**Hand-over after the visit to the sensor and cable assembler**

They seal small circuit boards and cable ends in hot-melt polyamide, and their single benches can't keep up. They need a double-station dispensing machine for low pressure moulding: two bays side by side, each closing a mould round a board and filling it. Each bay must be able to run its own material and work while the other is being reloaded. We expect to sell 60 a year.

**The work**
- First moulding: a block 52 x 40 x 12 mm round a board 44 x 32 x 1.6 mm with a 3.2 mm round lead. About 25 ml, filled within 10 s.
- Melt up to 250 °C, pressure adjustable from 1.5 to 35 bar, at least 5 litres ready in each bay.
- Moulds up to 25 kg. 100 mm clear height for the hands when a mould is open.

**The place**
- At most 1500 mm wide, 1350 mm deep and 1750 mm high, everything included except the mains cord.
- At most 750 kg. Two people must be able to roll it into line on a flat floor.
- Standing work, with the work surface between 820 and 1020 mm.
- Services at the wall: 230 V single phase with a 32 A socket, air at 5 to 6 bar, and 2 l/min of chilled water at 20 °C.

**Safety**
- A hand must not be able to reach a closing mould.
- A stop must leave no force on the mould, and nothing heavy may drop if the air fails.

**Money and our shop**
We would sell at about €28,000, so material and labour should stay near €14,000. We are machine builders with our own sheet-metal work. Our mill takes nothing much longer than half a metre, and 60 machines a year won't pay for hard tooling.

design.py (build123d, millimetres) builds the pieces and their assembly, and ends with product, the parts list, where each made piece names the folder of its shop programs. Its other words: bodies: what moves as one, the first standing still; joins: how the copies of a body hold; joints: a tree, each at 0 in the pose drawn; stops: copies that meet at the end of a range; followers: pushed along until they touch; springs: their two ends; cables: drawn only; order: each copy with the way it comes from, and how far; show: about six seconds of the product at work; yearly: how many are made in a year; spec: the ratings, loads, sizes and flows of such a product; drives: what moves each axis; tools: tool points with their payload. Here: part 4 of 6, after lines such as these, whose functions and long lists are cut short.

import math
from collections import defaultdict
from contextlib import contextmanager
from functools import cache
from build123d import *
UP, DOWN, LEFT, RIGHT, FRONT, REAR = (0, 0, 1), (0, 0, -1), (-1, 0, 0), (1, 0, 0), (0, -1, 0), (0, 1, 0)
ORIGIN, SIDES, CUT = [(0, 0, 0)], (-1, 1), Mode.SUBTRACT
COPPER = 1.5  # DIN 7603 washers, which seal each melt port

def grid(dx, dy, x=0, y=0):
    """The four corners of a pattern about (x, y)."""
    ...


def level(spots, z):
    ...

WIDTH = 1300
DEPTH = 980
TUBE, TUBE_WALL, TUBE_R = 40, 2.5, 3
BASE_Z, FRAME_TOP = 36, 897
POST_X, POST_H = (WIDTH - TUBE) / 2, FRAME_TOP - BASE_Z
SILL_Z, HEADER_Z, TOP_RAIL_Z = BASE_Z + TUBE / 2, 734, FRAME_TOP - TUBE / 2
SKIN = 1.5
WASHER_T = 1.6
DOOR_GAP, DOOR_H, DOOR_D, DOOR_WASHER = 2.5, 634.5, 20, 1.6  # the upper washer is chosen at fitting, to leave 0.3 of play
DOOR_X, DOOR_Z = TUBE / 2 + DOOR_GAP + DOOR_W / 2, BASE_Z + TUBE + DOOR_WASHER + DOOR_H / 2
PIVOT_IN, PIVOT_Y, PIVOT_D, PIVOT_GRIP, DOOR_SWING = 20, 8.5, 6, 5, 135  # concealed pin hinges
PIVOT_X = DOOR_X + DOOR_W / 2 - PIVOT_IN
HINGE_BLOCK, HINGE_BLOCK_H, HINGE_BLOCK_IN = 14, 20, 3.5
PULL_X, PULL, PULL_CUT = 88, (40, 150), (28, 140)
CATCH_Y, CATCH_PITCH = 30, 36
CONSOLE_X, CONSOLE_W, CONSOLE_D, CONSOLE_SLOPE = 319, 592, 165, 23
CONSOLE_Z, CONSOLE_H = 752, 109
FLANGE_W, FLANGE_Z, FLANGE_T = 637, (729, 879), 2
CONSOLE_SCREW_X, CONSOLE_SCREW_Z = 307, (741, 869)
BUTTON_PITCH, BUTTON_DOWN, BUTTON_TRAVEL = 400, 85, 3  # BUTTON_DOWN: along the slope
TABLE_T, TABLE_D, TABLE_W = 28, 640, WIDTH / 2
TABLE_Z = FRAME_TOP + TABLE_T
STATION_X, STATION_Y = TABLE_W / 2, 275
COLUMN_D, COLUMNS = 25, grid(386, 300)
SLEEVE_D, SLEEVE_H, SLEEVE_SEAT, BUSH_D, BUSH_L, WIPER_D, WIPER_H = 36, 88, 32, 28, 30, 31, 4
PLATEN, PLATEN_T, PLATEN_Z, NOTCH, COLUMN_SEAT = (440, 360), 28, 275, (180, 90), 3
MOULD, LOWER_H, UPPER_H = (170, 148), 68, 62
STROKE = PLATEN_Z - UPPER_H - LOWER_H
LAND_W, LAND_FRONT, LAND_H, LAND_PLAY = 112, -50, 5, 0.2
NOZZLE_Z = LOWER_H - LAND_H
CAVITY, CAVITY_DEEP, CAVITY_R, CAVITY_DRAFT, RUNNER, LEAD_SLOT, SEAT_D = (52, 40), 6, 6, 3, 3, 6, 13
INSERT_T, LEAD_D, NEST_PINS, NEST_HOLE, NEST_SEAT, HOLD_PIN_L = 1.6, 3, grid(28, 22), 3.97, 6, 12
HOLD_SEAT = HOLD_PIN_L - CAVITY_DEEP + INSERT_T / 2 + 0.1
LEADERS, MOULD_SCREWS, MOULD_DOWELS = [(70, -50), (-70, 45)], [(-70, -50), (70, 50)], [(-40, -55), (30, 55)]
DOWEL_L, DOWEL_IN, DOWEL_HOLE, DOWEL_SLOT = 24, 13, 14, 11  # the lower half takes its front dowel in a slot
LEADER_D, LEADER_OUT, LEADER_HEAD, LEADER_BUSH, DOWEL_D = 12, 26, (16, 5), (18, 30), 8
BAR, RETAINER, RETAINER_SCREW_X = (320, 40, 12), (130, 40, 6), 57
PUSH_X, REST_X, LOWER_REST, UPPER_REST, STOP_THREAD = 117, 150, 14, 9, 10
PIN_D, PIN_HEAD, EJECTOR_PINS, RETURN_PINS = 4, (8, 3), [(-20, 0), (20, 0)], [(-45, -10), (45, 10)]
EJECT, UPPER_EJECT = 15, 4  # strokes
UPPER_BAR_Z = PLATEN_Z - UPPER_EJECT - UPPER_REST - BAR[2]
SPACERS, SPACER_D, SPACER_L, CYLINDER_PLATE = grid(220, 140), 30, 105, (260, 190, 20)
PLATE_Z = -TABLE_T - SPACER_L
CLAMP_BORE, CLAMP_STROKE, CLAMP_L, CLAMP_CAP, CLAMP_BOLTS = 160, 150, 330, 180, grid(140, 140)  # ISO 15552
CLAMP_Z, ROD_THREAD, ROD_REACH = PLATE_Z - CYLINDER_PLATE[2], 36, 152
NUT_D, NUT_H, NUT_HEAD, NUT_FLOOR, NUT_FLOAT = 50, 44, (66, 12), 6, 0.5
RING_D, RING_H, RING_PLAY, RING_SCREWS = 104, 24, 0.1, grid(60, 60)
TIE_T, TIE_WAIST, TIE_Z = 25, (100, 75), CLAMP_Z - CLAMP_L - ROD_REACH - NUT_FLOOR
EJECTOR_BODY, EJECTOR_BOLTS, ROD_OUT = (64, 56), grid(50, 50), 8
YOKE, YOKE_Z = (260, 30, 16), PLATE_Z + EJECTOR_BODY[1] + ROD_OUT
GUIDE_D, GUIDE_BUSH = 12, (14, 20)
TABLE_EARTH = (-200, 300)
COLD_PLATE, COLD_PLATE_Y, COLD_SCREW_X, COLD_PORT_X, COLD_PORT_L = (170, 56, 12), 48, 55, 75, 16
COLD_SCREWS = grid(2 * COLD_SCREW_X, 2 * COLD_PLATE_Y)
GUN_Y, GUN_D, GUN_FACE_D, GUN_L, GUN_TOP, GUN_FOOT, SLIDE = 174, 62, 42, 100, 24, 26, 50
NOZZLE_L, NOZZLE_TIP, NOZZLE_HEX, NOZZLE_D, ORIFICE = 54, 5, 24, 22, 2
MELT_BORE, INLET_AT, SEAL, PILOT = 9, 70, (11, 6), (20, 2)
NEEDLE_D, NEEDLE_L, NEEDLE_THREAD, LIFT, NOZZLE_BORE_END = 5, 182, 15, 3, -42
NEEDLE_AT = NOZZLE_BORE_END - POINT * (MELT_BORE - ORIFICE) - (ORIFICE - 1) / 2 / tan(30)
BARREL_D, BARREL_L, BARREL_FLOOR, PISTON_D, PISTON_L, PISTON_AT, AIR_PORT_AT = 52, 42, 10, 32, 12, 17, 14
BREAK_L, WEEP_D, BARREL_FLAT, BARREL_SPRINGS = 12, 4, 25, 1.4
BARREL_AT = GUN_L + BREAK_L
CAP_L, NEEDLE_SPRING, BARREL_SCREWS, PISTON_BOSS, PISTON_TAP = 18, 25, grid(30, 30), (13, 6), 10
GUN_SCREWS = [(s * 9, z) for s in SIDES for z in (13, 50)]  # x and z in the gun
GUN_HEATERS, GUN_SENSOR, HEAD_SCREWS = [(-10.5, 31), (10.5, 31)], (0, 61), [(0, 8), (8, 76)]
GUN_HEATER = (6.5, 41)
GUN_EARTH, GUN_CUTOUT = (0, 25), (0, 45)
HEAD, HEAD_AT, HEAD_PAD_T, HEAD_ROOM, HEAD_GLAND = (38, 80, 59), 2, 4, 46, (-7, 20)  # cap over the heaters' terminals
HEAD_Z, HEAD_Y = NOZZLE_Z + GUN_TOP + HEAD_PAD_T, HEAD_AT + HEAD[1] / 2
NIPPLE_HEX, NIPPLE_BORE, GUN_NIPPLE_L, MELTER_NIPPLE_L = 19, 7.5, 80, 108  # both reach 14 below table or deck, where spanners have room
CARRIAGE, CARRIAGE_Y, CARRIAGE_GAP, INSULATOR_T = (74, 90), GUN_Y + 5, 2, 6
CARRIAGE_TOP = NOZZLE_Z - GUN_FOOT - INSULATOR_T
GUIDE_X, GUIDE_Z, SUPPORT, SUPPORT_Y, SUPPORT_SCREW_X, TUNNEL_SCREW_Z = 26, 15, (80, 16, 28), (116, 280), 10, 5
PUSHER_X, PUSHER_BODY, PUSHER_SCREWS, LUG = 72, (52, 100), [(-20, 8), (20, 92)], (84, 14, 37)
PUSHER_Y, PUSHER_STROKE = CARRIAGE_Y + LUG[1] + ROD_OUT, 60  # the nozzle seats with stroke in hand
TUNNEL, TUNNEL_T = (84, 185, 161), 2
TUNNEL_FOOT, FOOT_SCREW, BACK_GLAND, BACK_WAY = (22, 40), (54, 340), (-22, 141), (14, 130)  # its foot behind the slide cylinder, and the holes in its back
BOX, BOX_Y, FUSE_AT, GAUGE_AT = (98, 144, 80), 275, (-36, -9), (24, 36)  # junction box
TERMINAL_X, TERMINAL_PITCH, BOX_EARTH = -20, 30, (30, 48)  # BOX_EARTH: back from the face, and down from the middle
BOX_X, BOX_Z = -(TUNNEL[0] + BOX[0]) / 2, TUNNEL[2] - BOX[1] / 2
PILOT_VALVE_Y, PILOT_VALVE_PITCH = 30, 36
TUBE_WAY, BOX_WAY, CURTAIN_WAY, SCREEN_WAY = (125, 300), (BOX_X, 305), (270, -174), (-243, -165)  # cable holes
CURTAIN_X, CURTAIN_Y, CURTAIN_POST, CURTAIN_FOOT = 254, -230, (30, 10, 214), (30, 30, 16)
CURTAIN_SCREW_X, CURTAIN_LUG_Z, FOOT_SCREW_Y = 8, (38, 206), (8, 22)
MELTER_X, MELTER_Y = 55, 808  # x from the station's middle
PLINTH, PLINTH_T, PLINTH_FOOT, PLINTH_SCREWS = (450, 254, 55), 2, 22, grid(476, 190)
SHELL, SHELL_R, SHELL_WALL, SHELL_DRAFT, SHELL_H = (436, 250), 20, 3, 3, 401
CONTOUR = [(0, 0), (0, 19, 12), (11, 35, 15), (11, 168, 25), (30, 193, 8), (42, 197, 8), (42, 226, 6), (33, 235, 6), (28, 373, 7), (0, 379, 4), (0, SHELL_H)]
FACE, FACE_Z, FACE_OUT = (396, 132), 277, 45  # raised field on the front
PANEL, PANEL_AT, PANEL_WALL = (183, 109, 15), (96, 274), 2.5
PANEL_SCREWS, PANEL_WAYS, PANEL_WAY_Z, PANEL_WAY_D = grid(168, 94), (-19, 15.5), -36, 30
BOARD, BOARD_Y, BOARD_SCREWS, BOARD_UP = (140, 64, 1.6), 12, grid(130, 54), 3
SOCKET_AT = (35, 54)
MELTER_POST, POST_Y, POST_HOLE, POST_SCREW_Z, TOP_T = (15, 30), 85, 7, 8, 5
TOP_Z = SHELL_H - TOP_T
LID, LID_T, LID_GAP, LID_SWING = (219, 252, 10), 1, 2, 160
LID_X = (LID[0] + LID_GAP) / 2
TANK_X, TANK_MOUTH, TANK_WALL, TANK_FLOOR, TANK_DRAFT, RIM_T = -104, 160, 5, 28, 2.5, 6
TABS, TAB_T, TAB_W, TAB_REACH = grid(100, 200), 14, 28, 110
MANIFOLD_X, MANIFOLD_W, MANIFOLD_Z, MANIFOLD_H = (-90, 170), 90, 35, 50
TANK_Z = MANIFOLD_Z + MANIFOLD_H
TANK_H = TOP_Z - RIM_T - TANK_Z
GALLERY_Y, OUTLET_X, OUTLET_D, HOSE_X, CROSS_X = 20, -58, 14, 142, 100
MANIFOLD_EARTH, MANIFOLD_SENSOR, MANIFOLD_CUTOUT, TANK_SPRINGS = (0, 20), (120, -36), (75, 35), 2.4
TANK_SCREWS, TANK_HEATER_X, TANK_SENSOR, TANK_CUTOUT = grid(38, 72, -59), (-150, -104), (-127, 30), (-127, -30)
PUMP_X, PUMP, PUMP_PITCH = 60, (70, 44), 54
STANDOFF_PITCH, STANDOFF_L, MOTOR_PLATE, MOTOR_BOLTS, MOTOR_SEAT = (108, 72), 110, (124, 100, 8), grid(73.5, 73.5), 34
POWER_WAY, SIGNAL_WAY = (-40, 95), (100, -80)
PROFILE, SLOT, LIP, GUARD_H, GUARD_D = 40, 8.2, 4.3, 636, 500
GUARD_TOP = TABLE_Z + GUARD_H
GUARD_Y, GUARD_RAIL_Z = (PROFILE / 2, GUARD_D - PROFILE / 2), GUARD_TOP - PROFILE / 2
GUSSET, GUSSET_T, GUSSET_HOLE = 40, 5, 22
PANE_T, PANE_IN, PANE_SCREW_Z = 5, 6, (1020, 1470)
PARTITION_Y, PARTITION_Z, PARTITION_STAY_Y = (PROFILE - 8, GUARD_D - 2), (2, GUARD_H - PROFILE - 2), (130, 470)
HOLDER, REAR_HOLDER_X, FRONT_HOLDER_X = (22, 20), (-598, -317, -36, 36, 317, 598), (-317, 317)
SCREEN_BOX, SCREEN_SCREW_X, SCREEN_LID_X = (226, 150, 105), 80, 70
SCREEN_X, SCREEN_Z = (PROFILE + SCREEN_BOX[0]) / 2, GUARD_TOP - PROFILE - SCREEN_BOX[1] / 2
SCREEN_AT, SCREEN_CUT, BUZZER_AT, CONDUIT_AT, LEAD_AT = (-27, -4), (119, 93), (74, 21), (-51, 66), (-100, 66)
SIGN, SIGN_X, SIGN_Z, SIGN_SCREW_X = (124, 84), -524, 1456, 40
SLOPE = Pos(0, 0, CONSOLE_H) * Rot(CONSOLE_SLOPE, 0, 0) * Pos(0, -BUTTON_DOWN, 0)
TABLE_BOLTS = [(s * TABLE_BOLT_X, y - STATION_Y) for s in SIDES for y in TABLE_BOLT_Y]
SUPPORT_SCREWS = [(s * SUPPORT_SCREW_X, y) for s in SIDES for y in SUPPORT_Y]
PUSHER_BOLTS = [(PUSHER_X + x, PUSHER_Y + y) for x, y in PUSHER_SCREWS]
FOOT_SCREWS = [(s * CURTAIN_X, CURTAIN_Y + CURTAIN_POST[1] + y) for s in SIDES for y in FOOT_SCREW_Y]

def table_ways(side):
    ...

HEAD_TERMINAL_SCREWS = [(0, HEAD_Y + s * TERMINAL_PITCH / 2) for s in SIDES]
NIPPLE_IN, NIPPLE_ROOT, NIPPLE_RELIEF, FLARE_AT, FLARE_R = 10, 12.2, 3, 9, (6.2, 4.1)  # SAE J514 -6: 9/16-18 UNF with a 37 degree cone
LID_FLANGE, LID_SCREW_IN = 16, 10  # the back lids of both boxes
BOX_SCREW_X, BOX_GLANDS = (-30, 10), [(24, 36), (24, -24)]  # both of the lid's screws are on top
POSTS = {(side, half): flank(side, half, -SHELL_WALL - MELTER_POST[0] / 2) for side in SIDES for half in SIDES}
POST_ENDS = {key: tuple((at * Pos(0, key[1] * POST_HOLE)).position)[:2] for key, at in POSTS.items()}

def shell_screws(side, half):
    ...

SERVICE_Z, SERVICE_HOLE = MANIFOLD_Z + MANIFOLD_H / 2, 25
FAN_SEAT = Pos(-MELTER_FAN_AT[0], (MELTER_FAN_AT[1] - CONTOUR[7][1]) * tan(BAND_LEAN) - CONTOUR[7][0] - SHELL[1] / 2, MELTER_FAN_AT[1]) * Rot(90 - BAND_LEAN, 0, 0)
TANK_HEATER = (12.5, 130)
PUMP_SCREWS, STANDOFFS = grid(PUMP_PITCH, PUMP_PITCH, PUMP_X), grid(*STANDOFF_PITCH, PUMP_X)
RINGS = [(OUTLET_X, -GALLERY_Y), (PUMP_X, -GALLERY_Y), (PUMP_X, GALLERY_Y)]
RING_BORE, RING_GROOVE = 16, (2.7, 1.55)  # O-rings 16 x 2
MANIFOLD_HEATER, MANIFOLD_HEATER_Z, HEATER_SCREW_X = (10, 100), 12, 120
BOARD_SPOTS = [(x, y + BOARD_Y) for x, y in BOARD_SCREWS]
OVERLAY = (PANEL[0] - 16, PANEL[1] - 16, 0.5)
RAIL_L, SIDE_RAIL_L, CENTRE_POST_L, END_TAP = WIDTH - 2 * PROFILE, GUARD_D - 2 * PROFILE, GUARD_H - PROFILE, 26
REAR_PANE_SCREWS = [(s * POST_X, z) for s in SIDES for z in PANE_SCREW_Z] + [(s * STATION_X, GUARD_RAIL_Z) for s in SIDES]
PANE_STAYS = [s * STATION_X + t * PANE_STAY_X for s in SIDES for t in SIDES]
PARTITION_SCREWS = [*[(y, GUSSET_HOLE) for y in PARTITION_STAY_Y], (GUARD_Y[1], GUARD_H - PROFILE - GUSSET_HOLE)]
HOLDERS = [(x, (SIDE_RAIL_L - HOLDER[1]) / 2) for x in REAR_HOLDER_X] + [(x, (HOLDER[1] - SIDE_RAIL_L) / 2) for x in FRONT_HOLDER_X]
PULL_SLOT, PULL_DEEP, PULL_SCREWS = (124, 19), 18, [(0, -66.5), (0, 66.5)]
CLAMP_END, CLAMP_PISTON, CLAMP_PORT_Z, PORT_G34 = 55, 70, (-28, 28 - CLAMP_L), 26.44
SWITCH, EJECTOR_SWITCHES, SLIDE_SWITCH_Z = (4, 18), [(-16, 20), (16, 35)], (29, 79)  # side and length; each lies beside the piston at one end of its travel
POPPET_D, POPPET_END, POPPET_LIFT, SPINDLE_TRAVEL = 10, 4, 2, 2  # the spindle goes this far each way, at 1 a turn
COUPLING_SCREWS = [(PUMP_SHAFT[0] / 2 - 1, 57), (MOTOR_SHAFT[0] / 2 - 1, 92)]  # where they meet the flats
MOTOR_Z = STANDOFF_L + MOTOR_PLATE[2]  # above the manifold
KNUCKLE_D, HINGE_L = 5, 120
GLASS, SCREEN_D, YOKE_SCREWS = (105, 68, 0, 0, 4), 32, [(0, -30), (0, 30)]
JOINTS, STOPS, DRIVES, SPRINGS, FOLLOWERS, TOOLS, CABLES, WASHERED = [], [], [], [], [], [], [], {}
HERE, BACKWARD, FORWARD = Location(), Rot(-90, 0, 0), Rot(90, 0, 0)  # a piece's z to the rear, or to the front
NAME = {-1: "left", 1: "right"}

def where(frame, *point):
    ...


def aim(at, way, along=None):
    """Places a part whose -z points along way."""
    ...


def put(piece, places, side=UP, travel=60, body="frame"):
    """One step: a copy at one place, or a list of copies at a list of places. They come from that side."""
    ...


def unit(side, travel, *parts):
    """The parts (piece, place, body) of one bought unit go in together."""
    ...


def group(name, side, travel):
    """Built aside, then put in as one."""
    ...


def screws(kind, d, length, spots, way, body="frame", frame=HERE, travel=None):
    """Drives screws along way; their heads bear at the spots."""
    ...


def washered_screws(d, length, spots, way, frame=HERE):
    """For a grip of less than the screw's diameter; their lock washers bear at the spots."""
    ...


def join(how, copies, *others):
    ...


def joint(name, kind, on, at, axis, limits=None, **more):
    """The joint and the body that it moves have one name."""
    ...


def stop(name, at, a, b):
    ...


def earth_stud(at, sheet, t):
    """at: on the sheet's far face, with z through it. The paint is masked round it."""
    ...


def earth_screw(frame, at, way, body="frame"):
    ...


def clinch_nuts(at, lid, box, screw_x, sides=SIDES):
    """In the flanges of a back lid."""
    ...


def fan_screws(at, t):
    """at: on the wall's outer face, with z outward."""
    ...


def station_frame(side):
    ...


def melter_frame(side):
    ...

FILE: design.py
def fit_drive(S, n, side):
    """Both cylinders on their plate, hung under the table."""
    clamp, ejector = f"{n} clamp", f"{n} ejector"
    with group(f"{n} drive", DOWN, 60):
        put("Cylinder plate", S * Pos(0, 0, PLATE_Z))
        at = S * Pos(0, 0, CLAMP_Z)
        big = unit(DOWN, 20, ("Clamp cylinder", at, "frame"), ("Clamp piston", at, clamp))
        screws("Cap", 16, 45, level(CLAMP_BOLTS, PLATE_Z), DOWN, frame=S)
        # the closing side is free to exhaust, so that no stop leaves the air's force on the mould, though about 0.8 kN of weight still rests on a shut one; the check valve only holds the platen up
        put("Speed control", at * Pos(0, CLAMP_CAP / 2, CLAMP_PORT_Z[0]) * BACKWARD * Rot(0, 0, 180 * (side > 0)), REAR, 20)
        put("Check valve", at * Pos(0, CLAMP_CAP / 2, CLAMP_PORT_Z[1]) * BACKWARD, REAR, 20)
        join("clamp", put("Reed switch", [at * Pos(*CLAMP_BOLTS[-1], z) * Rot(0, 0, 45) for z in (-90, -90 - STROKE)], Vector(1, 1).normalized(), 25), big[0])
        at = S * Pos(0, 0, PLATE_Z)
        small = unit(UP, 20, ("Ejector cylinder", at, "frame"), ("Ejector piston", at, ejector))
        join("clamp", put("Slot switch", [at * Pos(x, (EJECTOR_BODY[0] - SWITCH[0]) / 2, z) for x, z in EJECTOR_SWITCHES], REAR, 10), small[0])
        screws("Cap", 6, 70, level(EJECTOR_BOLTS, PLATE_Z + EJECTOR_BODY[1]), DOWN, frame=S)
        with group(f"{n} yoke", UP, 20):
            put("Yoke", S * Pos(0, 0, YOKE_Z), body=ejector)
            put("Push rod", [S * Pos(s * PUSH_X, 0, YOKE_Z + YOKE[2]) for s in SIDES], body=ejector)
            screws("Cap", 6, 25, [(s * PUSH_X, 0, YOKE_Z) for s in SIDES], UP, ejector, S)
        screws("Button", 10, 30, [(0, 0, YOKE_Z + YOKE[2])], DOWN, ejector, S)
    put("Spacer", [S * Pos(x, y, PLATE_Z) for x, y in SPACERS[:2]], LEFT)
    put("Spacer", [S * Pos(x, y, PLATE_Z) for x, y in SPACERS[2:]], RIGHT)
    screws("Cap", 10, 140, level(SPACERS, CLAMP_Z), UP, frame=S)
    put("Jam nut", S * Pos(0, 0, TIE_Z + NUT_H), DOWN, 60, clamp)
    with group(f"{n} floating joint", DOWN, 50):
        put("Rod nut", S * Pos(0, 0, TIE_Z), body=clamp)
        put("Keeper ring", S * Pos(0, 0, TIE_Z), body=clamp)
    joint(clamp, "slide", "frame", where(S, 0, 0, PLATEN_Z), UP, [-STROKE, 0])
    joint(ejector, "slide", "frame", where(S, 0, 0, LOWER_REST), UP, [0, EJECT])
    stop(clamp, 0, big[1], big[0])
    DRIVES.append({"joint": clamp, "by": big, "rated": 10050, "peak": 12060, "speed": 100, "brake": True})
    DRIVES.append({"joint": ejector, "by": small, "rated": 980, "peak": 1170, "speed": 50})


def fit_ejector_set(at, half, n, body):
    """Bar, retainer and pins. at: the bar's back, with z toward the cavity."""
    toward = Plane(at).z_dir
    with group(f"{n} {half.lower()} ejector set", -toward, 55):
        retainer = put("Retainer", at * Pos(0, 0, BAR[2]), body=body)
        put(f"{half} ejector pin", [at * Pos(x, y, BAR[2]) for x, y in EJECTOR_PINS], -toward, 55, body)
        returns = put(f"{half} return pin", [at * Pos(x, y, BAR[2]) for x, y in RETURN_PINS], -toward, 55, body)
        bar = put("Ejector bar", at, -toward, 20, body)
        screws("Cap", 4, 18, [(s * RETAINER_SCREW_X, 0, 0) for s in SIDES], toward, body, at)
        rests = put(f"{half} stop pin", [at * Pos(s * REST_X, 0, 0) * Rot(180, 0, 0) for s in SIDES], -toward, 15, body)
    return bar, retainer, rests, returns


def fit_lower_mould(S, n, table):
    ejector = f"{n} ejector"
    join("press", put("Mould dowel", [S * Pos(x, y, -DOWEL_IN) for x, y in MOULD_DOWELS]), table)
    with group(f"{n} lower mould", UP, 20):
        mould = put(f"{n.title()} lower mould", S)
        join("press", put("Leader bush", [S * Pos(x, y, LOWER_H - LEADER_BUSH[1]) for x, y in LEADERS]), mould)
        join("press", put("Nest pin", [S * Pos(x, y, NOZZLE_Z - CAVITY_DEEP - NEST_SEAT) for x, y in NEST_PINS], UP, 20), mould)
        bar, retainer, rests, returns = fit_ejector_set(S * Pos(0, 0, LOWER_REST), "Lower", n, ejector)
    screws("Cap", 8, 70, level(MOULD_SCREWS, LOWER_H - 13), DOWN, frame=S)
    put("Washer", [S * Pos(s * PUSH_X, 0, LOWER_REST + BAR[2]) for s in SIDES], UP, 10, ejector)
    screws("Button", 6, 25, [(s * PUSH_X, 0, LOWER_REST + BAR[2] + WASHER_T) for s in SIDES], DOWN, ejector, S)
    stop(ejector, 0, rests[0], table)
    stop(ejector, EJECT, retainer, mould)
    return mould


def fit_clamp(S, n, lower):
    clamp, ejector = f"{n} clamp", f"{n} upper ejector"
    put("Column", [S * Pos(x, y, TIE_Z) for x, y in COLUMNS], UP, 760, clamp)
    put("Tie plate", S * Pos(0, 0, TIE_Z), DOWN, 20, clamp)
    screws("Cap", 12, 45, level(COLUMNS, TIE_Z - TIE_T), UP, clamp, S)
    screws("Cap", 8, 45, level(RING_SCREWS, TIE_Z - TIE_T), UP, clamp, S)
    with group(f"{n} platen", UP, 20):
        upper = put(f"{n.title()} upper mould", S * Pos(0, 0, PLATEN_Z - UPPER_H), body=clamp)
        join("press", put("Hold pin", [S * Pos(x, y, PLATEN_Z - UPPER_H - LAND_H + CAVITY_DEEP + HOLD_SEAT - HOLD_PIN_L) for x, y in NEST_PINS], DOWN, 20, clamp), upper)
        put("Leader pin", [S * Pos(x, y, PLATEN_Z) for x, y in LEADERS], UP, UPPER_H + LEADER_OUT + 2, clamp)
        bar, retainer, rests, returns = fit_ejector_set(S * Pos(0, 0, UPPER_BAR_Z + BAR[2]) * Rot(180, 0, 0), "Upper", n, ejector)
        springs = put("Ejector spring", [S * Pos(s * PUSH_X, 0, UPPER_BAR_Z + BAR[2]) for s in SIDES], UP, 20, clamp)
        with group(f"{n} dowelled platen", UP, 20):
            platen = put("Platen", S * Pos(0, 0, PLATEN_Z), body=clamp)
            join("press", put("Mould dowel", [S * Pos(x, y, PLATEN_Z + DOWEL_IN - DOWEL_L) for x, y in MOULD_DOWELS], DOWN, 20, clamp), platen)
        screws("Button", 8, 45, level(MOULD_SCREWS, PLATEN_Z + PLATEN_T), DOWN, clamp, S)
        bolts = put("Shoulder screw", [S * aim((s * PUSH_X, 0, UPPER_BAR_Z), UP) for s in SIDES], DOWN, 40, clamp)
    screws("Cap", 12, 45, level(COLUMNS, PLATEN_Z + PLATEN_T), DOWN, clamp, S)
    joint(ejector, "slide", clamp, where(S, 0, 0, UPPER_BAR_Z), UP, [0, UPPER_EJECT])
    stop(clamp, -STROKE, upper, lower)
    stop(ejector, 0, bar, bolts[0])
    stop(ejector, UPPER_EJECT, rests[0], platen)
    FOLLOWERS.append({"joint": ejector, "between": [returns[0], lower], "toward": -1})
    for s, spring in zip(SIDES, springs):
        SPRINGS.append({"copy": spring, "from": [clamp, where(S, s * PUSH_X, 0, PLATEN_Z)], "to": [ejector, where(S, s * PUSH_X, 0, UPPER_BAR_Z + BAR[2])]})
    # the whole mould's weight, though the platen bears only its upper half
    TOOLS.append({"on": platen, "at": where(S, 0, 0, PLATEN_Z - UPPER_H), "payload_kg": 25})


# Each end of a hose is turned away from the other before its nut is tightened: one in its station's frame, one in its melter's
HOSE_SPAN = Vector(MELTER_X + HOSE_X, MELTER_Y + GALLERY_Y - (STATION_Y + GUN_Y + INLET_AT)).normalized()
GUN_HOSE_END = aim((0, GUN_Y + INLET_AT, NOZZLE_Z - GUN_FOOT - GUN_NIPPLE_L - NIPPLE_RELIEF), UP, -HOSE_SPAN)
MELTER_HOSE_END = aim((HOSE_X, GALLERY_Y, MANIFOLD_Z - MELTER_NIPPLE_L - NIPPLE_RELIEF), UP, HOSE_SPAN)


def fit_hose(at, kind, end, body="frame", way=None):
    """Washer, nipple and the hose's swivel end, from below. at: the port's mouth, with z outward."""
    for piece, place in (("Hose washer", at), (f"{kind} nipple", at), ("Hose end", end)):
        put(piece, place, DOWN, way or 85, body)


def fit_gun(S, n, lower):
    """For service the gun comes out to the front, with the lower mould off: its nipple and its four screws are reached through the table's slot."""
    gun, needle = f"{n} gun", f"{n} needle"
    G = S * Plane((0, GUN_Y, NOZZLE_Z), x_dir=LEFT, z_dir=REAR).location
    top, piston_z, cap_end = NOZZLE_Z + GUN_TOP, BARREL_AT + PISTON_AT, BARREL_AT + BARREL_L + CAP_L
    with group(f"{n} gun slide", UP, 40):
        body = put("Gun body", G, body=gun)
        put("Port washer", G * Pos(0, 0, -COPPER), FRONT, 5, gun)
        nozzle = put("Nozzle", G, FRONT, 20, gun)
        tip = put("Nozzle tip", G, FRONT, 10, gun)
        join("press", tip, nozzle)
        join("press", put("Stem seal", G * Pos(0, 0, GUN_L - PILOT[1] - SEAL[1]), REAR, 12, gun), body)
        put("Heat break", G * Pos(0, 0, GUN_L), REAR, 10, gun)
        with group(f"{n} barrel", REAR, 10):
            barrel = put("Needle barrel", G * Pos(0, 0, BARREL_AT), body=gun)
            join("press", put("Stem seal", G * Pos(0, 0, BARREL_AT - PILOT[1]), FRONT, 10, gun), barrel)
        with group(f"{n} needle and piston", REAR, 205):
            pin_ = put("Needle", G * Pos(0, 0, NEEDLE_AT), body=needle)
            put("Nut M5", G * Pos(0, 0, piston_z) * Rot(180, 0, 0), REAR, 16, needle)
            piston = put("Piston", G * Pos(0, 0, piston_z), REAR, 25, needle)
            put("Piston ring", G * Pos(0, 0, piston_z + PISTON_L / 2), REAR, 16, needle)
        spring = put("Needle spring", G * Pos(0, 0, piston_z + PISTON_L), REAR, 20, gun)
        cap = put("Barrel cap", G * Pos(0, 0, BARREL_AT + BARREL_L), REAR, 30, gun)
        put("Barrel springs", [G * Pos(x, y, cap_end) for x, y in BARREL_SCREWS], REAR, 5, gun)
        screws("Cap", 4, 80, level(BARREL_SCREWS, cap_end + BARREL_SPRINGS), FRONT, gun, G)
        put("Air fitting", S * Pos(0, GUN_Y + BARREL_AT + AIR_PORT_AT, NOZZLE_Z + BARREL_FLAT), UP, 10, gun)
        put("Gun heater", [S * Pos(x, GUN_Y + y, top - GUN_HEATER[1]) for x, y in GUN_HEATERS], UP, 45, gun)
        for s, (x, y) in zip(SIDES, GUN_HEATERS):
            screws("Set", 5, 16, [(x + s * (GUN_HEATER[0] / 2 + 16), GUN_Y + y, NOZZLE_Z)], (-s, 0, 0), gun, S)
        put("Gun sensor", S * Pos(GUN_SENSOR[0], GUN_Y + GUN_SENSOR[1], top), UP, 20, gun)
        put("Cutout", S * Pos(GUN_CUTOUT[0], GUN_Y + GUN_CUTOUT[1], top), UP, 12, gun)
        earth_screw(S, (GUN_EARTH[0], GUN_Y + GUN_EARTH[1], top), DOWN, gun)
        put("Head insulator", S * Pos(0, GUN_Y, top), UP, 22, gun)
        H = S * Pos(0, GUN_Y, HEAD_Z)
        with group(f"{n} gun head", UP, 22):
            put("Gun head", H, body=gun)
            put("Terminal block", H * Pos(0, HEAD_Y, HEAD_ROOM) * Rot(180, 0, 0), DOWN, HEAD_ROOM + 2, gun)
            screws("Button", 3, 25, level(HEAD_TERMINAL_SCREWS, HEAD[2]), DOWN, gun, H)
            put("Nut M3", [H * aim((x, y, HEAD_ROOM - 6), UP) for x, y in HEAD_TERMINAL_SCREWS], DOWN, HEAD_ROOM, gun)
            put("Lead gland", H * Pos(HEAD_GLAND[0], HEAD_AT + HEAD[1], HEAD_GLAND[1]) * BACKWARD, REAR, 10, gun)
        screws("Cap", 5, 60, level(HEAD_SCREWS, HEAD[2] - 10), DOWN, gun, H)
        put("Gun insulator", S * Pos(0, GUN_Y, CARRIAGE_TOP), DOWN, 10, gun)
        carriage = put("Carriage", S * Pos(0, CARRIAGE_Y, 0), DOWN, 10, gun)
        screws("Cap", 5, 40, [(x, GUN_Y + y, CARRIAGE_GAP + 6) for x, y in GUN_SCREWS], UP, gun, S)
        for y, way in ((0, FRONT), (CARRIAGE[1] - GUIDE_BUSH[1], REAR)):
            join("press", put("Guide bush", [S * Pos(s * GUIDE_X, CARRIAGE_Y + y, GUIDE_Z) * BACKWARD for s in SIDES], way, 25, gun), carriage)
        put("Guide rod", [S * Pos(s * GUIDE_X, SUPPORT_Y[0] - SUPPORT[1] / 2, GUIDE_Z) * BACKWARD for s in SIDES], FRONT, 120)
        for y, way in zip(SUPPORT_Y, (FRONT, REAR)):
            put("Rod support", S * Pos(0, y, 0) * Rot(0, 0, 180 * (way == REAR)), way, 70)
        screws("Set", 5, 6, [(s * GUIDE_X, y, GUIDE_Z + GUIDE_D / 2 + 6) for s in SIDES for y in SUPPORT_Y], DOWN, frame=S)
    screws("Cap", 6, 40, level(SUPPORT_SCREWS, -TABLE_T), UP, frame=S)
    fit_hose(S * aim((0, GUN_Y + INLET_AT, NOZZLE_Z - GUN_FOOT), UP), "Gun", S * GUN_HOSE_END, gun)
    with group(f"{n} gun cover", UP, 165):
        roof = put("Tunnel", S * Pos(0, GUN_Y, 0))
        wall = put("Tunnel wall", S * Pos(-TUNNEL[0] / 2, GUN_Y, 0), LEFT)
        box = put("Junction box", S * Pos(BOX_X, BOX_Y, BOX_Z) * BACKWARD, LEFT)
        join("weld", wall, roof, box)
        at = S * Pos(0, GUN_Y + TUNNEL[1], 0) * FORWARD
        join("weld", put("Tunnel back", at, REAR, 10), roof, wall)
        put("Tunnel grommet", at * Pos(*BACK_WAY, 0), REAR, 8)
        put("Lead gland", at * Pos(*BACK_GLAND, TUNNEL_T), FRONT, 10)
        put("Gland nut", at * Pos(*BACK_GLAND, 0) * Rot(180, 0, 0), REAR, 10)
        earth_stud(S * aim((BOX_X - BOX[0] / 2, BOX_Y + BOX_EARTH[0], BOX_Z - BOX_EARTH[1]), LEFT), box, SKIN)
        put("Large grommet", S * Pos(*BOX_WAY, BOX_Z - BOX[1] / 2), DOWN, 8)
        put("Pilot valve", S * Pos(0, GUN_Y + PILOT_VALVE_Y, TUNNEL[2]))
        screws("Button", 3, 16, [(s * PILOT_VALVE_PITCH / 2, GUN_Y + PILOT_VALVE_Y, TUNNEL[2] + 10) for s in SIDES], DOWN, frame=S)
        put("Nut M3", [S * aim((s * PILOT_VALVE_PITCH / 2, GUN_Y + PILOT_VALVE_Y, TUNNEL[2] - TUNNEL_T), UP) for s in SIDES], DOWN, 8)
        at = S * Pos(BOX_X + GAUGE_AT[0], BOX_Y + GAUGE_AT[1], TUNNEL[2])
        put("Regulator", at, UP, 15)
        put("Panel nut", at * Pos(0, 0, -SKIN) * Rot(180, 0, 0), DOWN, 15)
        at = S * Pos(BOX_X + FUSE_AT[0], BOX_Y, BOX_Z + FUSE_AT[1])
        put("Fuse holder", at * FORWARD, FRONT, 35)
        put("Fuse nut", at * Pos(0, SKIN, 0) * BACKWARD, REAR, 35)
        with group(f"{n} junction lid", REAR, 25):
            at = S * Pos(BOX_X, BOX_Y + BOX[2], BOX_Z) * FORWARD
            clinch_nuts(at, put("Junction lid", at), BOX, BOX_SCREW_X, [1])
            put("Small grommet", [at * Pos(x, y, 0) for x, y in BOX_GLANDS], REAR, 8)
            put("Terminal block", at * Pos(TERMINAL_X, 0, SKIN), FRONT, 20)
            screws("Button", 3, 10, [(TERMINAL_X, s * TERMINAL_PITCH / 2, 0) for s in SIDES], FRONT, frame=at)
            put("Nut M3", [at * Pos(TERMINAL_X, s * TERMINAL_PITCH / 2, SKIN + 6) for s in SIDES], FRONT, 16)
        washered_screws(3, 6, [(BOX_X + x, BOX_Y + BOX[2] - LID_SCREW_IN, TUNNEL[2]) for x in BOX_SCREW_X], DOWN, frame=S)
    washered_screws(4, 10, [(-TUNNEL[0] / 2, SUPPORT_Y[1], TUNNEL_SCREW_Z)], RIGHT, frame=S)
    washered_screws(4, 10, [(*FOOT_SCREW, TUNNEL_T)], DOWN, frame=S)
    at = S * Pos(PUSHER_X, PUSHER_Y, PUSHER_BODY[0] / 2) * BACKWARD
    pusher = unit(UP, 60, ("Slide cylinder", at, "frame"), ("Slide piston", at, gun))
    join("clamp", put("Slot switch", [at * Pos((PUSHER_BODY[0] - SWITCH[0]) / 2, 0, z) for z in SLIDE_SWITCH_Z], RIGHT, 10), pusher[0])
    screws("Cap", 5, 60, level(PUSHER_BOLTS, PUSHER_BODY[0]), DOWN, frame=S)
    screws("Cap", 8, 25, [(PUSHER_X, CARRIAGE_Y, PUSHER_BODY[0] / 2)], REAR, gun, S)
    joint(gun, "slide", "frame", where(S, 0, GUN_Y, NOZZLE_Z), FRONT, [0, SLIDE])
    joint(needle, "slide", gun, where(G, 0, 0, piston_z), REAR, [0, LIFT])
    stop(gun, 0, pusher[1], pusher[0])
    stop(gun, SLIDE, tip, lower)
    stop(needle, 0, pin_, nozzle)
    stop(needle, LIFT, piston, cap)
    DRIVES.append({"joint": gun, "by": pusher, "rated": 625, "peak": 750, "speed": 100})
    # air lifts the needle against 264 N of spring and the seals' 76 N; the spring shuts it with 185 N against that drag and 69 N of melt
    DRIVES.append({"joint": needle, "by": [barrel, piston], "rated": 390, "peak": 470, "speed": 100})
    SPRINGS.append({"copy": spring, "from": [gun, where(G, 0, 0, piston_z + PISTON_L + NEEDLE_SPRING)], "to": [needle, where(G, 0, 0, piston_z + PISTON_L)]})
    TOOLS.append({"on": tip, "at": where(G, 0, 0, -NOZZLE_L), "payload_kg": 0.05})


def fit_curtains(S, n):
    back = CURTAIN_Y + CURTAIN_POST[1]
    put("Curtain foot", [S * Pos(s * CURTAIN_X, back, 0) for s in SIDES])
    screws("Cap", 5, 25, level(FOOT_SCREWS, CURTAIN_FOOT[2]), DOWN, frame=S)
    for s in SIDES:
        with group(f"{n} bay's {NAME[s]} curtain", FRONT, 40):
            put("Curtain post", S * Pos(s * CURTAIN_X, CURTAIN_Y, 0))
            put("Light curtain", S * Pos(s * CURTAIN_X, back, sum(CURTAIN_LUG_Z) / 2) * Rot(0, 180 * (s > 0), 0), REAR)
            screws("Button", 3, 8, [(s * CURTAIN_X, back + 3, z) for z in CURTAIN_LUG_Z], FRONT, frame=S)
    screws("Button", 4, 20, [(s * CURTAIN_X + t * CURTAIN_SCREW_X, CURTAIN_Y, CURTAIN_FOOT[2] / 2) for s in SIDES for t in SIDES], REAR, frame=S)


def fit_station(side):
    """Each station is built on its table plate and lowered into the frame."""
    S, n = station_frame(side), NAME[side]
    with group(f"{n} station", UP, 700):
        table = put(f"{n.title()} table", S)
        sleeves = put("Sleeve", [S * Pos(x, y, 0) for x, y in COLUMNS], UP, 35)
        for piece, z, way in (("Column bush", -TABLE_T, DOWN), ("Column bush", SLEEVE_H - WIPER_H - BUSH_L, UP), ("Wiper", SLEEVE_H - WIPER_H, UP)):
            for copy, sleeve in zip(put(piece, [S * Pos(x, y, z) for x, y in COLUMNS], way, 40), sleeves):
                join("press", copy, sleeve)
        join("press", sleeves + put("Guide bush", [S * Pos(s * PUSH_X, 0, -GUIDE_BUSH[1]) for s in SIDES], UP, 25), table)
        join("press", put("Table grommet", [S * Pos(x, y, 0) for x, y in table_ways(side)], UP, 35), table)
        earth_screw(S, (*TABLE_EARTH, -TABLE_T), UP)
        put("Cold plate", [S * Pos(0, s * COLD_PLATE_Y, -TABLE_T) for s in SIDES], DOWN, 10)
        screws("Cap", 5, 20, level(COLD_SCREWS, -TABLE_T - COLD_PLATE[2]), UP, frame=S)
        fit_drive(S, n, side)
        fit_gun(S, n, f"{n.title()} lower mould-1")
        fit_clamp(S, n, fit_lower_mould(S, n, table))
        fit_curtains(S, n)
    screws("Cap", 8, 55, level(TABLE_BOLTS, -TABLE_T - TUBE), UP, frame=S)

def fit_melter(side):
    M, n = melter_frame(side), NAME[side]
    T, pump, lid, poppet, spindle = M * Pos(TANK_X, 0, TANK_Z), f"{n} pump", f"{n} lid", f"{n} poppet", f"{n} pressure"
    P = M * Pos(PUMP_X, 0, TANK_Z)
    with group(f"{n} melter", UP, 30):
        tank = put("Tank", T)
        put("Rim insulator", T * Pos(0, 0, TANK_H), UP, 10)
        put("Melter top", M * Pos(0, 0, TOP_Z), UP, 10)
        screws("Button", 6, 35, level(TABS, TANK_H + RIM_T + TOP_T), DOWN, frame=T)
        put("Disc spring", [T * Pos(x, y, TANK_H - TAB_T - 1) for x, y in TABS], DOWN, 13)
        put("Nut M6", [T * Pos(x, y, TANK_H - TAB_T - 6.2) for x, y in TABS], DOWN, 12)
        put("Tank jacket", T, DOWN, 300)
        join("rests", put("Strainer", M * Pos(OUTLET_X, -GALLERY_Y, TANK_Z + TANK_FLOOR), UP, 300), tank)
        put("Tank heater", [M * Pos(x, TANK_MOUTH / 2 + TANK_WALL - TANK_HEATER[1] - 13, TANK_Z + TANK_FLOOR / 2) * BACKWARD for x in TANK_HEATER_X], REAR, 160)
        screws("Set", 5, 8, [(x, 0, TANK_Z + (TANK_FLOOR - TANK_HEATER[0]) / 2 - 8) for x in TANK_HEATER_X], UP, frame=M)
        put("Tank sensor", M * aim((*TANK_SENSOR, TANK_Z), UP), DOWN, 15)
        put("Cutout", M * aim((*TANK_CUTOUT, TANK_Z), UP), DOWN, 15)
        with group(f"{n} manifold", DOWN, 20):
            manifold = put("Manifold", M * Pos(0, 0, MANIFOLD_Z))

            def port(x, y, way):
                at = M * aim((x, y, SERVICE_Z), way, UP)
                put("Port washer", at, -Vector(way), 5)
                return at

            put("Port plug", port(MANIFOLD_X[0], -GALLERY_Y, RIGHT), LEFT, 20)
            put("Port plug", port(CROSS_X, -MANIFOLD_W / 2, REAR), FRONT, 20)
            put("Pressure sensor", port(HOSE_X, MANIFOLD_W / 2, FRONT), REAR, 20)
            V, F = port(MANIFOLD_X[1], -GALLERY_Y, LEFT), port(MANIFOLD_X[1], GALLERY_Y, LEFT)
            valve = unit(RIGHT, 110, ("Pressure valve", V, "frame"), ("Valve poppet", V, poppet), ("Valve spindle", V, spindle))
            melt_filter = put("Melt filter", F, RIGHT, 110)
            put("Manifold heater", M * aim((MANIFOLD_X[1], 0, MANIFOLD_Z + MANIFOLD_HEATER_Z), RIGHT), RIGHT, 160)
            screws("Set", 5, 8, [(HEATER_SCREW_X, 0, MANIFOLD_Z + MANIFOLD_HEATER_Z - MANIFOLD_HEATER[0] / 2 - 8)], UP, frame=M)
            put("Manifold sensor", M * aim((*MANIFOLD_SENSOR, MANIFOLD_Z), UP), DOWN, 15)
            put("Cutout", M * aim((*MANIFOLD_CUTOUT, MANIFOLD_Z), UP), DOWN, 15)
            earth_screw(M, (*MANIFOLD_EARTH, MANIFOLD_Z), UP)
            put("Port ring", [M * Pos(x, y, TANK_Z - RING_GROOVE[1] / 2) for x, y in RINGS], UP, 5)
            unit(UP, 10, ("Pump", P, "frame"), ("Pump shaft", P, pump))
            put("Washer", [M * Pos(x, y, TANK_Z + PUMP[1]) for x, y in PUMP_SCREWS], UP, 5)
            screws("Cap", 6, 55, level(PUMP_SCREWS, TANK_Z + PUMP[1] + WASHER_T), DOWN, frame=M)
            put("Standoff", [M * Pos(x, y, TANK_Z) for x, y in STANDOFFS], UP, 15)
            put("Coupling", P, UP, 30, pump)
            with group(f"{n} motor", UP, 35):
                put("Motor plate", P * Pos(0, 0, STANDOFF_L))
                motor = unit(UP, 45, ("Gearmotor", P * Pos(0, 0, MOTOR_Z), "frame"), ("Motor shaft", P * Pos(0, 0, MOTOR_Z), pump))
                screws("Cap", 6, 20, level(MOTOR_BOLTS, STANDOFF_L), UP, frame=P)
            screws("Set", 5, 16, [(x + 16, 0, z) for x, z in COUPLING_SCREWS], LEFT, pump, P, 22)
            screws("Cap", 6, 20, level(STANDOFFS, TANK_Z + MOTOR_Z), DOWN, frame=M)
        put("Manifold springs", [M * Pos(x, y, MANIFOLD_Z - TANK_SPRINGS) for x, y in TANK_SCREWS], DOWN, 5)
        screws("Cap", 8, 65, level(TANK_SCREWS, MANIFOLD_Z - TANK_SPRINGS), UP, frame=M)
        put("Melter post", [M * at * Rot(0, 0, 180 * (half < 0)) for (s, half), at in POSTS.items()], DOWN, 20)
        screws("Button", 6, 16, [(*POST_ENDS[-1, s], SHELL_H) for s in SIDES], DOWN, frame=M)
        put("Cover spacer", [M * Pos(*POST_ENDS[1, s], SHELL_H) for s in SIDES], UP, 10)
        with group(f"{n} lid and cover", UP, 15):
            cover = put("Motor cover", M * Pos(LID_X, 0, SHELL_H + LID[2]) * Rot(180, 0, 0))
            hinge = M * Pos(0, 0, SHELL_H + LID[2] + KNUCKLE_D / 2)
            leaves = unit(UP, 10, ("Fixed leaf", hinge, "frame"), ("Moving leaf", hinge, lid))
            join("weld", leaves[0], cover)
            join("weld", leaves[1], put("Tank lid", M * Pos(-LID_X, 0, SHELL_H + LID[2]) * Rot(180, 0, 0), DOWN, 15, lid))
            put("Lid knob", M * Pos(TANK_X, 0, SHELL_H + LID[2]), UP, 10, lid)
            screws("Button", 6, 12, [(TANK_X, 0, SHELL_H + LID[2] - LID_T)], UP, lid, M)
        screws("Button", 6, 25, [(*POST_ENDS[1, s], SHELL_H + LID[2]) for s in SIDES], DOWN, frame=M)
        put("Plinth", M, DOWN, 10)
        washered_screws(6, 16, level(POST_ENDS.values(), -PLINTH_T), UP, frame=M)
        put("Plinth grommet", [M * Pos(x, y, -PLINTH_T) for x, y in (POWER_WAY, SIGNAL_WAY)], DOWN, 10)
        with group(f"{n} front shell", FRONT, 180):
            put("Front shell", M)
            face = M * Pos(PANEL_AT[0], -SHELL[1] / 2 - FACE_OUT, PANEL_AT[1]) * FORWARD
            with group(f"{n} panel", FRONT, 10):
                case = put("Panel case", face)
                put("Melter board", face * Pos(0, BOARD_Y, BOARD_UP), REAR, 15)
                put("Tapping screw", [face * aim((x, y, BOARD_UP), UP) for x, y in BOARD_SPOTS], REAR, 12)
                join("glue", put("Panel overlay", face * Pos(0, 0, PANEL[2] - OVERLAY[2]), FRONT, 5), case)
            put("Tapping screw", [face * aim((x, y, -SHELL_WALL), UP) for x, y in PANEL_SCREWS], REAR, 12)
            at = M * Pos(SOCKET_AT[0], -SHELL[1] / 2 - CONTOUR[2][0], SOCKET_AT[1])
            put("Hose socket", at * FORWARD, FRONT, 20)
            put("Panel nut", at * Pos(0, SHELL_WALL, 0) * BACKWARD, REAR, 20)
        with group(f"{n} rear shell", REAR, 180):
            put("Rear shell", M * Rot(0, 0, 180))
            at = M * Rot(0, 0, 180) * FAN_SEAT
            put("Fan", at * Pos(0, 0, -SHELL_WALL) * Rot(180, 0, 0), -Plane(at).z_dir, 170)
            fan_screws(at, SHELL_WALL)
        for s, half in POSTS:
            screws("Button", 4, 12, *shell_screws(s, half), frame=M)
        # each holds by its spring clip
        join("clamp", put("Valve knob", V, RIGHT, 30, spindle), valve[2])
        join("clamp", put("Filter cap", F, RIGHT, 30), melt_filter)
    screws("Button", 5, 16, level(PLINTH_SCREWS, PLINTH_T - PLINTH[2]), DOWN, frame=M)
    fit_hose(M * aim((HOSE_X, GALLERY_Y, MANIFOLD_Z), UP), "Melter", M * MELTER_HOSE_END, way=[(0, 0, -420), (0, 200, 0)])
    joint(poppet, "slide", "frame", where(V, 0, 0, 0), RIGHT, [0, POPPET_LIFT], holds_by="load")
    joint(spindle, "screw", "frame", where(V, 0, 0, 20), LEFT, [-360 * SPINDLE_TRAVEL, 360 * SPINDLE_TRAVEL], pitch=1, holds_by=[valve[0], valve[2]])
    stop(poppet, 0, valve[1], manifold)
    stop(poppet, POPPET_LIFT, valve[1], valve[0])
    for s in SIDES:
        stop(spindle, s * 360 * SPINDLE_TRAVEL, valve[2], valve[0])
    joint(pump, "hinge", "frame", where(P, 0, 0, PUMP[1]), UP)
    joint(lid, "hinge", "frame", where(hinge, 0, 0, 0), REAR, [0, LID_SWING], holds_by="hand")
    DRIVES.append({"joint": pump, "by": motor, "rated": 18, "peak": 20, "speed": 312})  # 120 W at 1300 rpm through 25:1


def fit_guard():
    front, rear, half, middle = *GUARD_Y, PROFILE / 2, GUARD_D / 2
    low, high = TABLE_Z + PROFILE, GUARD_TOP - PROFILE

    def nuts(spots, way, along, travel):
        put("Slot nut", [aim(at, way, along) for at in spots], along, travel)

    def gusset(at, leg, other, along, lengths=(16, 16), travel=40):
        """Its legs run from the corner along leg and other."""
        put("Gusset", Plane(at, x_dir=leg, z_dir=other).location, along, travel)
        for (a, b), length in zip(((Vector(leg), Vector(other)), (Vector(other), Vector(leg))), lengths):
            screws("Cap", 6, length, [Vector(at) + a * GUSSET_HOLE + b * GUSSET_T], -b, travel=60)

    def pane_screws(length, spots, way):
        put("Wide washer", [aim(at, way) for at in spots], -Vector(way), 5)
        screws("Button", 6, length, [Vector(at) - Vector(way) * WASHER_T for at in spots], way)

    def end_screws(start, way, length):
        """Their heads slide down the slots of the posts."""
        washered_screws(8, 20, [Vector(start) - Vector(way) * LIP], way)
        washered_screws(8, 20, [Vector(start) + Vector(way) * (length + LIP)], -Vector(way))

    for s in SIDES:
        x, inward = s * POST_X, (-s, 0, 0)
        put("Guard post", [Pos(x, y, TABLE_Z) for y in GUARD_Y])
        screws("Cap", 8, 80, [(x, rear, FRAME_TOP - TUBE)], UP, travel=[(0, 0, -260), (-45 * s, 0, 0), (0, -520, 0)])
        nuts([(x - s * half, front, TABLE_Z + GUSSET_HOLE)], (s, 0, 0), UP, GUARD_H)
        gusset((x - s * half, front, TABLE_Z), inward, UP, FRONT)
        for z, way in ((TABLE_Z + half, 1), (GUARD_RAIL_Z, -1)):
            with group(f"{NAME[s]} side rail at {z:.0f}", UP, GUARD_TOP - z + half):
                put("Guard side rail", Pos(x, PROFILE, z) * BACKWARD)
                nuts([(x, PROFILE + GUSSET_HOLE, z + way * half)], (0, 0, -way), FRONT, 40)
                end_screws((x, PROFILE, z), REAR, SIDE_RAIL_L)
            if way > 0:
                nuts([(x, PROFILE, low + GUSSET_HOLE)], FRONT, UP, GUARD_H)
                nuts([(x, PROFILE, high - GUSSET_HOLE)], FRONT, UP, 80)
        gusset((x, PROFILE, low), REAR, UP, (s, 0, 0))
        gusset((x, PROFILE, high), REAR, DOWN, (s, 0, 0))
        for z in PANE_SCREW_Z:
            nuts([(x + s * half, y, z) for y in GUARD_Y], inward, UP, GUARD_H)
        for z in PANE_SCREW_Z:
            nuts([(x, GUARD_D, z)], FRONT, UP, GUARD_H)
    with group("rear guard rail", UP, 45):
        rail = put("Guard rail", Pos(-RAIL_L / 2, rear, GUARD_RAIL_Z) * Rot(0, 90, 0))
        for x in REAR_HOLDER_X:
            join("clamp", put("Pane holder", Pos(x, rear - half, GUARD_RAIL_Z) * FORWARD, RIGHT, RAIL_L), rail)
        for s in SIDES:
            nuts([(s * STATION_X, GUARD_D, GUARD_RAIL_Z)], FRONT, RIGHT, RAIL_L)
        nuts([(PANE_T / 2 + GUSSET_HOLE, rear, high)], UP, RIGHT, RAIL_L / 2 + 20)
        end_screws((-RAIL_L / 2, rear, GUARD_RAIL_Z), RIGHT, RAIL_L)
    with group("front guard rail", UP, 45):
        rail = put("Guard rail", Pos(-RAIL_L / 2, front, GUARD_RAIL_Z) * Rot(0, 90, 0))
        for s in SIDES:
            nuts([(SIGN_X + s * SIGN_SCREW_X, PROFILE, GUARD_RAIL_Z)], FRONT, RIGHT, RAIL_L)
        for x in FRONT_HOLDER_X:
            join("clamp", put("Pane holder", Pos(x, PROFILE, GUARD_RAIL_Z) * Rot(0, 0, 180) * FORWARD, RIGHT, RAIL_L), rail)
        with group("centre post", RIGHT, RAIL_L / 2 + 20):
            put("Centre post", Pos(0, front, TABLE_Z))
            for s in SIDES:
                nuts([(s * half, front, TABLE_Z + GUSSET_HOLE)], (-s, 0, 0), DOWN, 40)
            washered_screws(8, 20, [(0, front, high + LIP)], DOWN)
        for s in SIDES:
            nuts([(SCREEN_X + s * SCREEN_SCREW_X, front, high)], UP, RIGHT, RAIL_L / 2)
        end_screws((-RAIL_L / 2, front, GUARD_RAIL_Z), RIGHT, RAIL_L)
        with group("sign", REAR, 10):
            at = Pos(SIGN_X, PROFILE, SIGN_Z)
            join("glue", put("Sign hanger", at), put("Sign", at, FRONT, 5))
        pane_screws(12, [(SIGN_X + s * SIGN_SCREW_X, PROFILE + 3, GUARD_RAIL_Z) for s in SIDES], FRONT)
    for s in SIDES:
        gusset((s * half, front, TABLE_Z), (s, 0, 0), UP, FRONT)
    for post, (x, y) in enumerate(grid(2 * POST_X, rear - front, 0, middle)):
        join("press", put("Post cap", Pos(x, y, GUARD_TOP), UP, 15), f"Guard post-{post + 1}")
    B = Pos(SCREEN_X, 0, SCREEN_Z)
    with group("screen box", FRONT, 120):
        put("Screen box", B * BACKWARD)
        at = B * Pos(SCREEN_AT[0], 0, SCREEN_AT[1]) * FORWARD
        screen, glass = unit(FRONT, 40, ("Screen", at, "frame"), ("Screen glass", at, "frame"))
        join("glue", glass, screen)
        put("Screen yoke", at * Pos(0, 0, -SCREEN_D - SKIN), REAR, 80)
        screws("Button", 4, 8, level(YOKE_SCREWS, -SCREEN_D - SKIN), FRONT, frame=at)
        put("Large grommet", B * Pos(*CONDUIT_AT, -SCREEN_BOX[1] / 2), DOWN, 8)
        put("Small grommet", B * Pos(*LEAD_AT, -SCREEN_BOX[1] / 2), DOWN, 8)
        at = B * Pos(BUZZER_AT[0], 0, BUZZER_AT[1])
        put("Buzzer", at * FORWARD, FRONT, 40)
        put("Panel nut", at * Pos(0, SKIN, 0) * BACKWARD, REAR, 40)
    washered_screws(6, 12, [(s * SCREEN_SCREW_X, front, SCREEN_BOX[1] / 2 - SKIN) for s in SIDES], UP, frame=B)
    with group("screen lid", REAR, 20):
        at = B * Pos(0, SCREEN_BOX[2], 0) * FORWARD
        clinch_nuts(at, put("Screen lid", at), SCREEN_BOX, (-SCREEN_LID_X, SCREEN_LID_X))
    for s in SIDES:
        washered_screws(3, 6, [(t * SCREEN_LID_X, SCREEN_BOX[2] - LID_SCREW_IN, s * SCREEN_BOX[1] / 2) for t in SIDES], (0, 0, -s), frame=B)
    put("Partition", Plane((-PANE_T / 2, 0, TABLE_Z), x_dir=REAR, z_dir=RIGHT).location, REAR, DEPTH)
    for y, side, travel in zip(PARTITION_STAY_Y, (UP, REAR), (GUARD_H, 60)):
        gusset((PANE_T / 2, y, TABLE_Z), RIGHT, UP, side, (16, 20), travel)
    gusset((PANE_T / 2, rear, high), RIGHT, DOWN, REAR, (16, 20))
    for piece, x in (("Wide washer", -PANE_T / 2), ("Nut M6", -PANE_T / 2 - WASHER_T)):
        put(piece, [aim((x, y, TABLE_Z + z), RIGHT) for y, z in PARTITION_SCREWS], LEFT, 12)
    put("Roof pane", Pos(0, middle, GUARD_TOP - PANE_T), UP, 15)
    screws("Button", 5, 16, [(x, middle + y, GUARD_TOP) for x, y in HOLDERS], DOWN)
    for s in SIDES:
        put("Side pane", Plane((s * (WIDTH + PANE_T) / 2 - PANE_T / 2, middle, TABLE_Z + GUARD_H / 2), x_dir=REAR, z_dir=RIGHT).location, (s, 0, 0), 15)
        pane_screws(16, [(s * (WIDTH / 2 + PANE_T), y, z) for y in GUARD_Y for z in PANE_SCREW_Z], (-s, 0, 0))
    put("Rear pane", Pos(0, GUARD_D + PANE_T, TABLE_Z) * FORWARD, UP, GUARD_H + 10)
    pane_screws(16, [(x, GUARD_D + PANE_T, z) for x, z in REAR_PANE_SCREWS], FRONT)
    for x in PANE_STAYS:
        gusset((x, GUARD_D + PANE_T, TABLE_Z), REAR, UP, UP, (16, 20))
        through_bay = [(0, -14, 0), (0, 0, 130), (math.copysign(60, math.copysign(STATION_X, x) - x), 0, 0), (0, -GUARD_D - 60, 0)]
        for piece, y in (("Wide washer", GUARD_D), ("Nut M6", GUARD_D - WASHER_T)):
            put(piece, Pos(x, y, TABLE_Z + GUSSET_HOLE) * FORWARD, FRONT, through_bay)


def button_frame(side, k):
    return Pos(side * CONSOLE_X, -FLANGE_T, CONSOLE_Z) * SLOPE * Pos(k * BUTTON_PITCH / 2, 0, 0)


def fit_console(side):
    n, C = NAME[side], Pos(side * CONSOLE_X, -FLANGE_T, CONSOLE_Z)
    with group(f"{n} console", FRONT, 20):
        flange = put("Console flange", C * Pos(0, FLANGE_T, 0))
        hood = put("Console hood", C, FRONT, 20)
        join("weld", hood, flange)
        join("weld", put("Console floor", C, DOWN, 10), hood, flange)
        for s in SIDES:
            join("weld", put("Console cheek", C * Pos(s * (CONSOLE_W - SKIN) / 2, 0, 0), (s, 0, 0), 10), hood, flange)
        for k, kind, name in ((-1, "Start", f"{n} start A"), (0, "Stop", f"{n} stop"), (1, "Start", f"{n} start B")):
            at = button_frame(side, k)
            out = Plane(at).z_dir
            bezel, cap = unit(out, 20, (f"{kind} bezel", at, "frame"), (f"{kind} cap", at, name))
            put("Contact block", at * Pos(0, 0, -SKIN) * Rot(180, 0, 0), -out, 14)
            # the stop button latches; a start button springs back, by a spring inside it
            joint(name, "slide", "frame", where(at, 0, 0, 5), -out, [0, BUTTON_TRAVEL], holds_by=[bezel, cap])
            stop(name, 0, cap, bezel)
            stop(name, BUTTON_TRAVEL, cap, bezel)
    screws("Button", 5, 16, [(side * CONSOLE_X + k * CONSOLE_SCREW_X, -FLANGE_T, z) for k in (-1, 0, 1) for z in CONSOLE_SCREW_Z], REAR)


def fit_door(side):
    name, turn = f"{NAME[side]} door", Rot(0, 180 * (side < 0), 0)
    D = Pos(side * DOOR_X, 0, DOOR_Z) * turn * BACKWARD
    catch = put("Door catch", Pos(side * TUBE / 2, CATCH_Y, (SILL_Z + HEADER_Z) / 2) * turn, (side, 0, 0), 20)
    screws("Button", 5, 16, [(side * (TUBE / 2 + 4), CATCH_Y, (SILL_Z + HEADER_Z + s * CATCH_PITCH) / 2) for s in SIDES], (-side, 0, 0))
    put("Door washer", Pos(side * PIVOT_X, PIVOT_Y, BASE_Z + TUBE), UP, 10)
    reach = DOOR_H / 2 - HINGE_BLOCK_IN
    with group(name, FRONT, 40):
        door = put("Door", D, body=name)
        blocks = put("Hinge block", [Pos(side * PIVOT_X, PIVOT_Y, DOOR_Z + s * (reach - HINGE_BLOCK_H / 2)) for s in SIDES], REAR, 25, name)
        join("weld", blocks, door)
        at = D * Pos(PULL_X - DOOR_X, 0, 0)
        put("Pull frame", at, FRONT, 15, name)
        put("Pull cup", at, REAR, 25, name)
        screws("Button", 3, 16, level(PULL_SCREWS, PULL_DEEP), FRONT, name, at)
    put("Door washer", Pos(side * PIVOT_X, PIVOT_Y, DOOR_Z + DOOR_H / 2), FRONT, 20, name)
    for s in SIDES:
        put("Hinge pin", aim((side * PIVOT_X, PIVOT_Y, DOOR_Z + s * (reach - HINGE_BLOCK_H - PIVOT_GRIP)), (0, 0, -s)), (0, 0, -s), 38, name)
    screws("Set", 4, 4, [(side * PIVOT_X, PIVOT_Y + HINGE_BLOCK / 2, DOOR_Z + s * (reach - HINGE_BLOCK_H / 2)) for s in SIDES], FRONT, name)
    # open, it is left where the hand puts it; shut, the catch's magnet holds it with 40 N
    joint(name, "hinge", "frame", [side * PIVOT_X, PIVOT_Y, DOOR_Z], (0, 0, side), [0, DOOR_SWING], holds_by="hand")
    stop(name, 0, door, catch)
